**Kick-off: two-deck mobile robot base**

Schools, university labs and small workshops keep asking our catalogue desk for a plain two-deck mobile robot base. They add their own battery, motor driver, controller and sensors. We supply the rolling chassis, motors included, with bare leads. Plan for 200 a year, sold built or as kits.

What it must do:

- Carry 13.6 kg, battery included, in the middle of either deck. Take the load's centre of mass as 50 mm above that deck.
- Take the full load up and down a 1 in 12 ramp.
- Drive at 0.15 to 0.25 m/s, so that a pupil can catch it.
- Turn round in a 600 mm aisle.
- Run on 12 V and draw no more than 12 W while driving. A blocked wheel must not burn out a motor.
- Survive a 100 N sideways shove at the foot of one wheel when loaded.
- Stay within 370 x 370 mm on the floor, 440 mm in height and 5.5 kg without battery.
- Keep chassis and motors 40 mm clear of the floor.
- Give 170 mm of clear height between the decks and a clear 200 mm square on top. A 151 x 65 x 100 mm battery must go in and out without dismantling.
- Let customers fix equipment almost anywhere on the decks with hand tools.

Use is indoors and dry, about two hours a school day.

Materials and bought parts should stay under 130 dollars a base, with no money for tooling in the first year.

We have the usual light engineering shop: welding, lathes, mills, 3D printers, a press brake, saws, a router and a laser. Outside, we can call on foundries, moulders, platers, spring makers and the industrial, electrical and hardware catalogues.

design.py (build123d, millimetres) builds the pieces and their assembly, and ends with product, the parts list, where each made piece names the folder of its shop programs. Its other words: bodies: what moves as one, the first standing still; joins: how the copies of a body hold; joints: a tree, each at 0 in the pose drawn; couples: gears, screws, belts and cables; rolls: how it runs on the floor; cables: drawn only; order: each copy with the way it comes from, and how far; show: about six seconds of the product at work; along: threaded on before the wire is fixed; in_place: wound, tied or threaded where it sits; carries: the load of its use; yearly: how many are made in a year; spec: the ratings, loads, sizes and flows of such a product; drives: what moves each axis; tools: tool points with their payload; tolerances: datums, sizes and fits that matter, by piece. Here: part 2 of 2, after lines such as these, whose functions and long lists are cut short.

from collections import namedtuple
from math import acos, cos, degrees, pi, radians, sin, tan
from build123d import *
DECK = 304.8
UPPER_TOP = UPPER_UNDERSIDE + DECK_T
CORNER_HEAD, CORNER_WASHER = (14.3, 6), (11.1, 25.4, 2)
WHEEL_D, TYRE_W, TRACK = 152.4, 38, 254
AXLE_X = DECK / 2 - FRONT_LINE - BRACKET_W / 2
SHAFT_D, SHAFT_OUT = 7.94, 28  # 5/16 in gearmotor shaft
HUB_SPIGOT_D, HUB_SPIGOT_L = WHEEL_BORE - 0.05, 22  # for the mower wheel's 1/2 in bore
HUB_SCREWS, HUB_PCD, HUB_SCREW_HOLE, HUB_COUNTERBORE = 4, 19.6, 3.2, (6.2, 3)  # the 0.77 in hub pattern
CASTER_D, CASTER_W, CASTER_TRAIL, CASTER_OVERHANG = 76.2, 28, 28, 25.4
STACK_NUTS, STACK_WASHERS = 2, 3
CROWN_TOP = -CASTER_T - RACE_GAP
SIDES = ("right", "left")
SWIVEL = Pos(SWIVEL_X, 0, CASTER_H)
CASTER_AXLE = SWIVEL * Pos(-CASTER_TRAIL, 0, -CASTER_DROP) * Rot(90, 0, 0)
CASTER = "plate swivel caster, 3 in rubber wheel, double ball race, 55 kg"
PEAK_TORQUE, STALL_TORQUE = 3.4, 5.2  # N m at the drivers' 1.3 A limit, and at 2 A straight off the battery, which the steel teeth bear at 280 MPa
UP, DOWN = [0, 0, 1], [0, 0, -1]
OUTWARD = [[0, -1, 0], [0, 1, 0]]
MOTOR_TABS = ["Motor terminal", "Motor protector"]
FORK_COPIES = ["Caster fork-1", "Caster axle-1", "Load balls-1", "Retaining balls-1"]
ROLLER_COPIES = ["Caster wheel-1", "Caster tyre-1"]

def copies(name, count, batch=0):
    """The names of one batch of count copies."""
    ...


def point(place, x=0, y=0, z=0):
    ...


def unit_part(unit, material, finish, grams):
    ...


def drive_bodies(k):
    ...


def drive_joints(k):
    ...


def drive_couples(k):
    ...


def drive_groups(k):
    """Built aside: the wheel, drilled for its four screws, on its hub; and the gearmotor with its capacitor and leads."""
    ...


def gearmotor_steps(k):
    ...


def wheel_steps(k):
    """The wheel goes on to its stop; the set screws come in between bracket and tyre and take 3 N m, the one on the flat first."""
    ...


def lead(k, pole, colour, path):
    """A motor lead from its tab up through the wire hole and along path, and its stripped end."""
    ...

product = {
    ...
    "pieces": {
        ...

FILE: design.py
        "Load balls": unit_part(CASTER, "bearing steel 100Cr6", "steel", 11),
        "Retaining balls": unit_part(CASTER, "bearing steel 100Cr6", "steel", 7),
        "Caster axle": unit_part(CASTER, "cold-heading steel C10C", "zinc steel", 23),
        "Caster wheel": unit_part(CASTER, "PP", "grey plastic", 35),
        "Caster tyre": unit_part(CASTER, "rubber", "black rubber", 68),
    },
    "bodies": {
        "frame": ["Lower deck-1"],
        **drive_bodies(0),
        **drive_bodies(1),
        "caster fork": FORK_COPIES,
        "caster wheel": ROLLER_COPIES,
    },
    "joins": [
        *([f"Tyre-{k + 1}", f"Wheel centre-{k + 1}", "press"] for k in (0, 1)),  # stretched over the lips, as bought
        *([f"Suppression capacitor-{k + 1}", f"{tab}-{k + 1}", "solder"] for k in (0, 1) for tab in MOTOR_TABS),
    ],
    "joints": [
        *drive_joints(0),
        *drive_joints(1),
        {"name": "caster swivel", "type": "hinge", "on": "frame", "moves": "caster fork", "at": point(SWIVEL, z=CROWN_TOP), "axis": UP},
        {"name": "caster wheel", "type": "hinge", "on": "caster fork", "moves": "caster wheel", "at": point(CASTER_AXLE), "axis": [0, 1, 0]},
    ],
    "couples": [*drive_couples(0), *drive_couples(1)],
    "drives": [{"joint": f"{side} wheel", "by": [f"Motor can-{k + 1}", f"Motor rotor-{k + 1}"], "rated": 1.13, "peak": PEAK_TORQUE, "speed": 150, "brake": False}
               for k, side in enumerate(SIDES)],
    "rolls": {"along": [1, 0, 0], "wheels": [["right wheel", "Tyre-1"], ["left wheel", "Tyre-2"], ["caster wheel", "Caster tyre-1"]]},
    "tools": [{"on": "Upper deck-1", "at": [0, 0, UPPER_TOP], "payload_kg": 13.6}],
    "carries": [{"on": [deck], "newtons": 134} for deck in ("Upper deck-1", "Lower deck-1")],
    # The base comes without battery, driver, switch or sensors; its four leads end stripped above the lower deck.
    # Motor rail: 12 V from the owner's battery, through a 5 A fuse, which guards the wiring only, and a latching stop switch; 1 A running, 2.6 A at most.
    # Right motor: owner's H-bridge A, set to limit at 1.3 A, by its red and black 20 AWG leads; 0.5 A running; 100 nF across the tabs.
    # Its own PTC protector holds 0.7 A and trips at 1.2 A: it cuts a blocked motor off, with or without that limit, and resets when cool.
    # Left motor: owner's H-bridge B, likewise, with its leads on the opposite tabs, so that plus on red drives both wheels the same way.
    # There is no brake, encoder or fan.
    "cables": [
        *lead(0, -1, "red", [([46, -28, 214], [-1, -1.3, 0]), ([31.5, -55, 183], [4, -3, -8])]),
        *lead(0, 1, "black", [([68, -16, 200], [-0.2, -1, 0]), ([60, -32, 184], [-4, -3, -8])]),
        *lead(1, 1, "red", [([46, 16, 210], [-1, 0.6, 0]), ([8, 38, 180], [-6, 4, -6])]),
        *lead(1, -1, "black", [([64, 28, 206], [-0.3, 1, 0]), ([52, 60, 182], [-4, 5, -7])]),
    ],
    # The leads have no step: they are soldered on with the capacitors, and pushed up through the grommet before the tie
    "order": [
        *drive_groups(0),
        *drive_groups(1),
        # The caster stands in a nest that holds its bolts' heads, and the deck comes down on the stacks.
        {"put": ["Caster plate-1", *FORK_COPIES, *ROLLER_COPIES]},
        {"put": copies("Caster washer", 4), "from": DOWN, "travel": 100},
        {"put": copies("Caster bolt", 4), "from": DOWN, "travel": 190},
        *({"put": copies("Coupling nut", 4, k), "from": UP, "travel": 90} for k in range(STACK_NUTS)),
        *({"put": copies("Caster washer", 4, k + 1), "from": UP, "travel": 35} for k in range(STACK_WASHERS)),
        {"put": ["Lower deck-1"], "from": UP, "travel": 40},
        {"put": copies("Caster washer", 4, STACK_WASHERS + 1), "from": UP, "travel": 20},
        {"put": copies("Caster nut", 4), "from": UP, "travel": 20},
        {"put": ["Grommet-1"], "from": UP, "travel": 20},
        # The brackets go on bare, so that a socket reaches their nuts, and are set parallel on a spacer bar between their legs.
        {"put": copies("Motor bracket", 2), "from": DOWN, "travel": 30},
        {"put": copies("Drive washer", 8), "from": UP, "travel": 10},
        {"put": copies("Drive screw", 8), "from": UP, "travel": 30},
        *({"put": batch, "from": DOWN, "travel": 100} for batch in (copies("Drive washer", 8, 1), copies("Lock washer", 8), copies("Drive nut", 8))),
        *gearmotor_steps(0),
        *gearmotor_steps(1),
        {"put": ["Cable tie-1"], "in_place": "tied"},
        # The frame is closed before the wheels go on, since the tyres stand under the front corner nuts.
        {"put": copies("Spacer pipe", 4), "from": UP, "travel": 20},
        {"put": ["Upper deck-1"], "from": UP, "travel": 20},
        {"put": copies("Corner washer", 4), "from": UP, "travel": 10},
        {"put": copies("Corner bolt", 4), "from": UP, "travel": 260},
        {"put": copies("Corner washer", 4, 1), "from": DOWN, "travel": 100},
        {"put": copies("Corner nut", 4), "from": DOWN, "travel": 100},
        *wheel_steps(0),
        *wheel_steps(1),
    ],
    "show": [
        {"move": {"roll": 480}, "seconds": 2.4, "steady": True},
        {"move": {"roll": 390, "caster swivel": 180}, "seconds": 0.9},
        {"move": {"roll": 0}, "seconds": 2, "steady": True},
        {"move": {"roll": 90, "caster swivel": 0}, "seconds": 0.9},
    ],
    "tolerances": {"Wheel hub": {"general": "ISO 2768-mK", "datums": [[HUB_PCD / 2, 0, 0], [SHAFT_D / 2, 0, 0]],
                                 "features": [{"at": [SHAFT_D / 2, 0, 0], "size": "H7", "ra": 1.6},
                                              {"at": [HUB_SPIGOT_D / 2, 0, HUB_SPIGOT_L / 2], "size": "h9", "position": 0.05}]}},
    "spec": {"grams": 4500, "size": [DECK + CASTER_OVERHANG, DECK, UPPER_TOP + CORNER_WASHER[2] + CORNER_HEAD[1]], "volts": 12, "watts": 12,
             "loads": [*({"joint": f"{side} wheel", "newton_metres": STALL_TORQUE} for side in SIDES),
                       {"on": "Tyre-1", "newtons": 100, "way": OUTWARD[1], "at": [AXLE_X, -TRACK / 2, 0]}]},  # shoved sideways under load until it skids
}
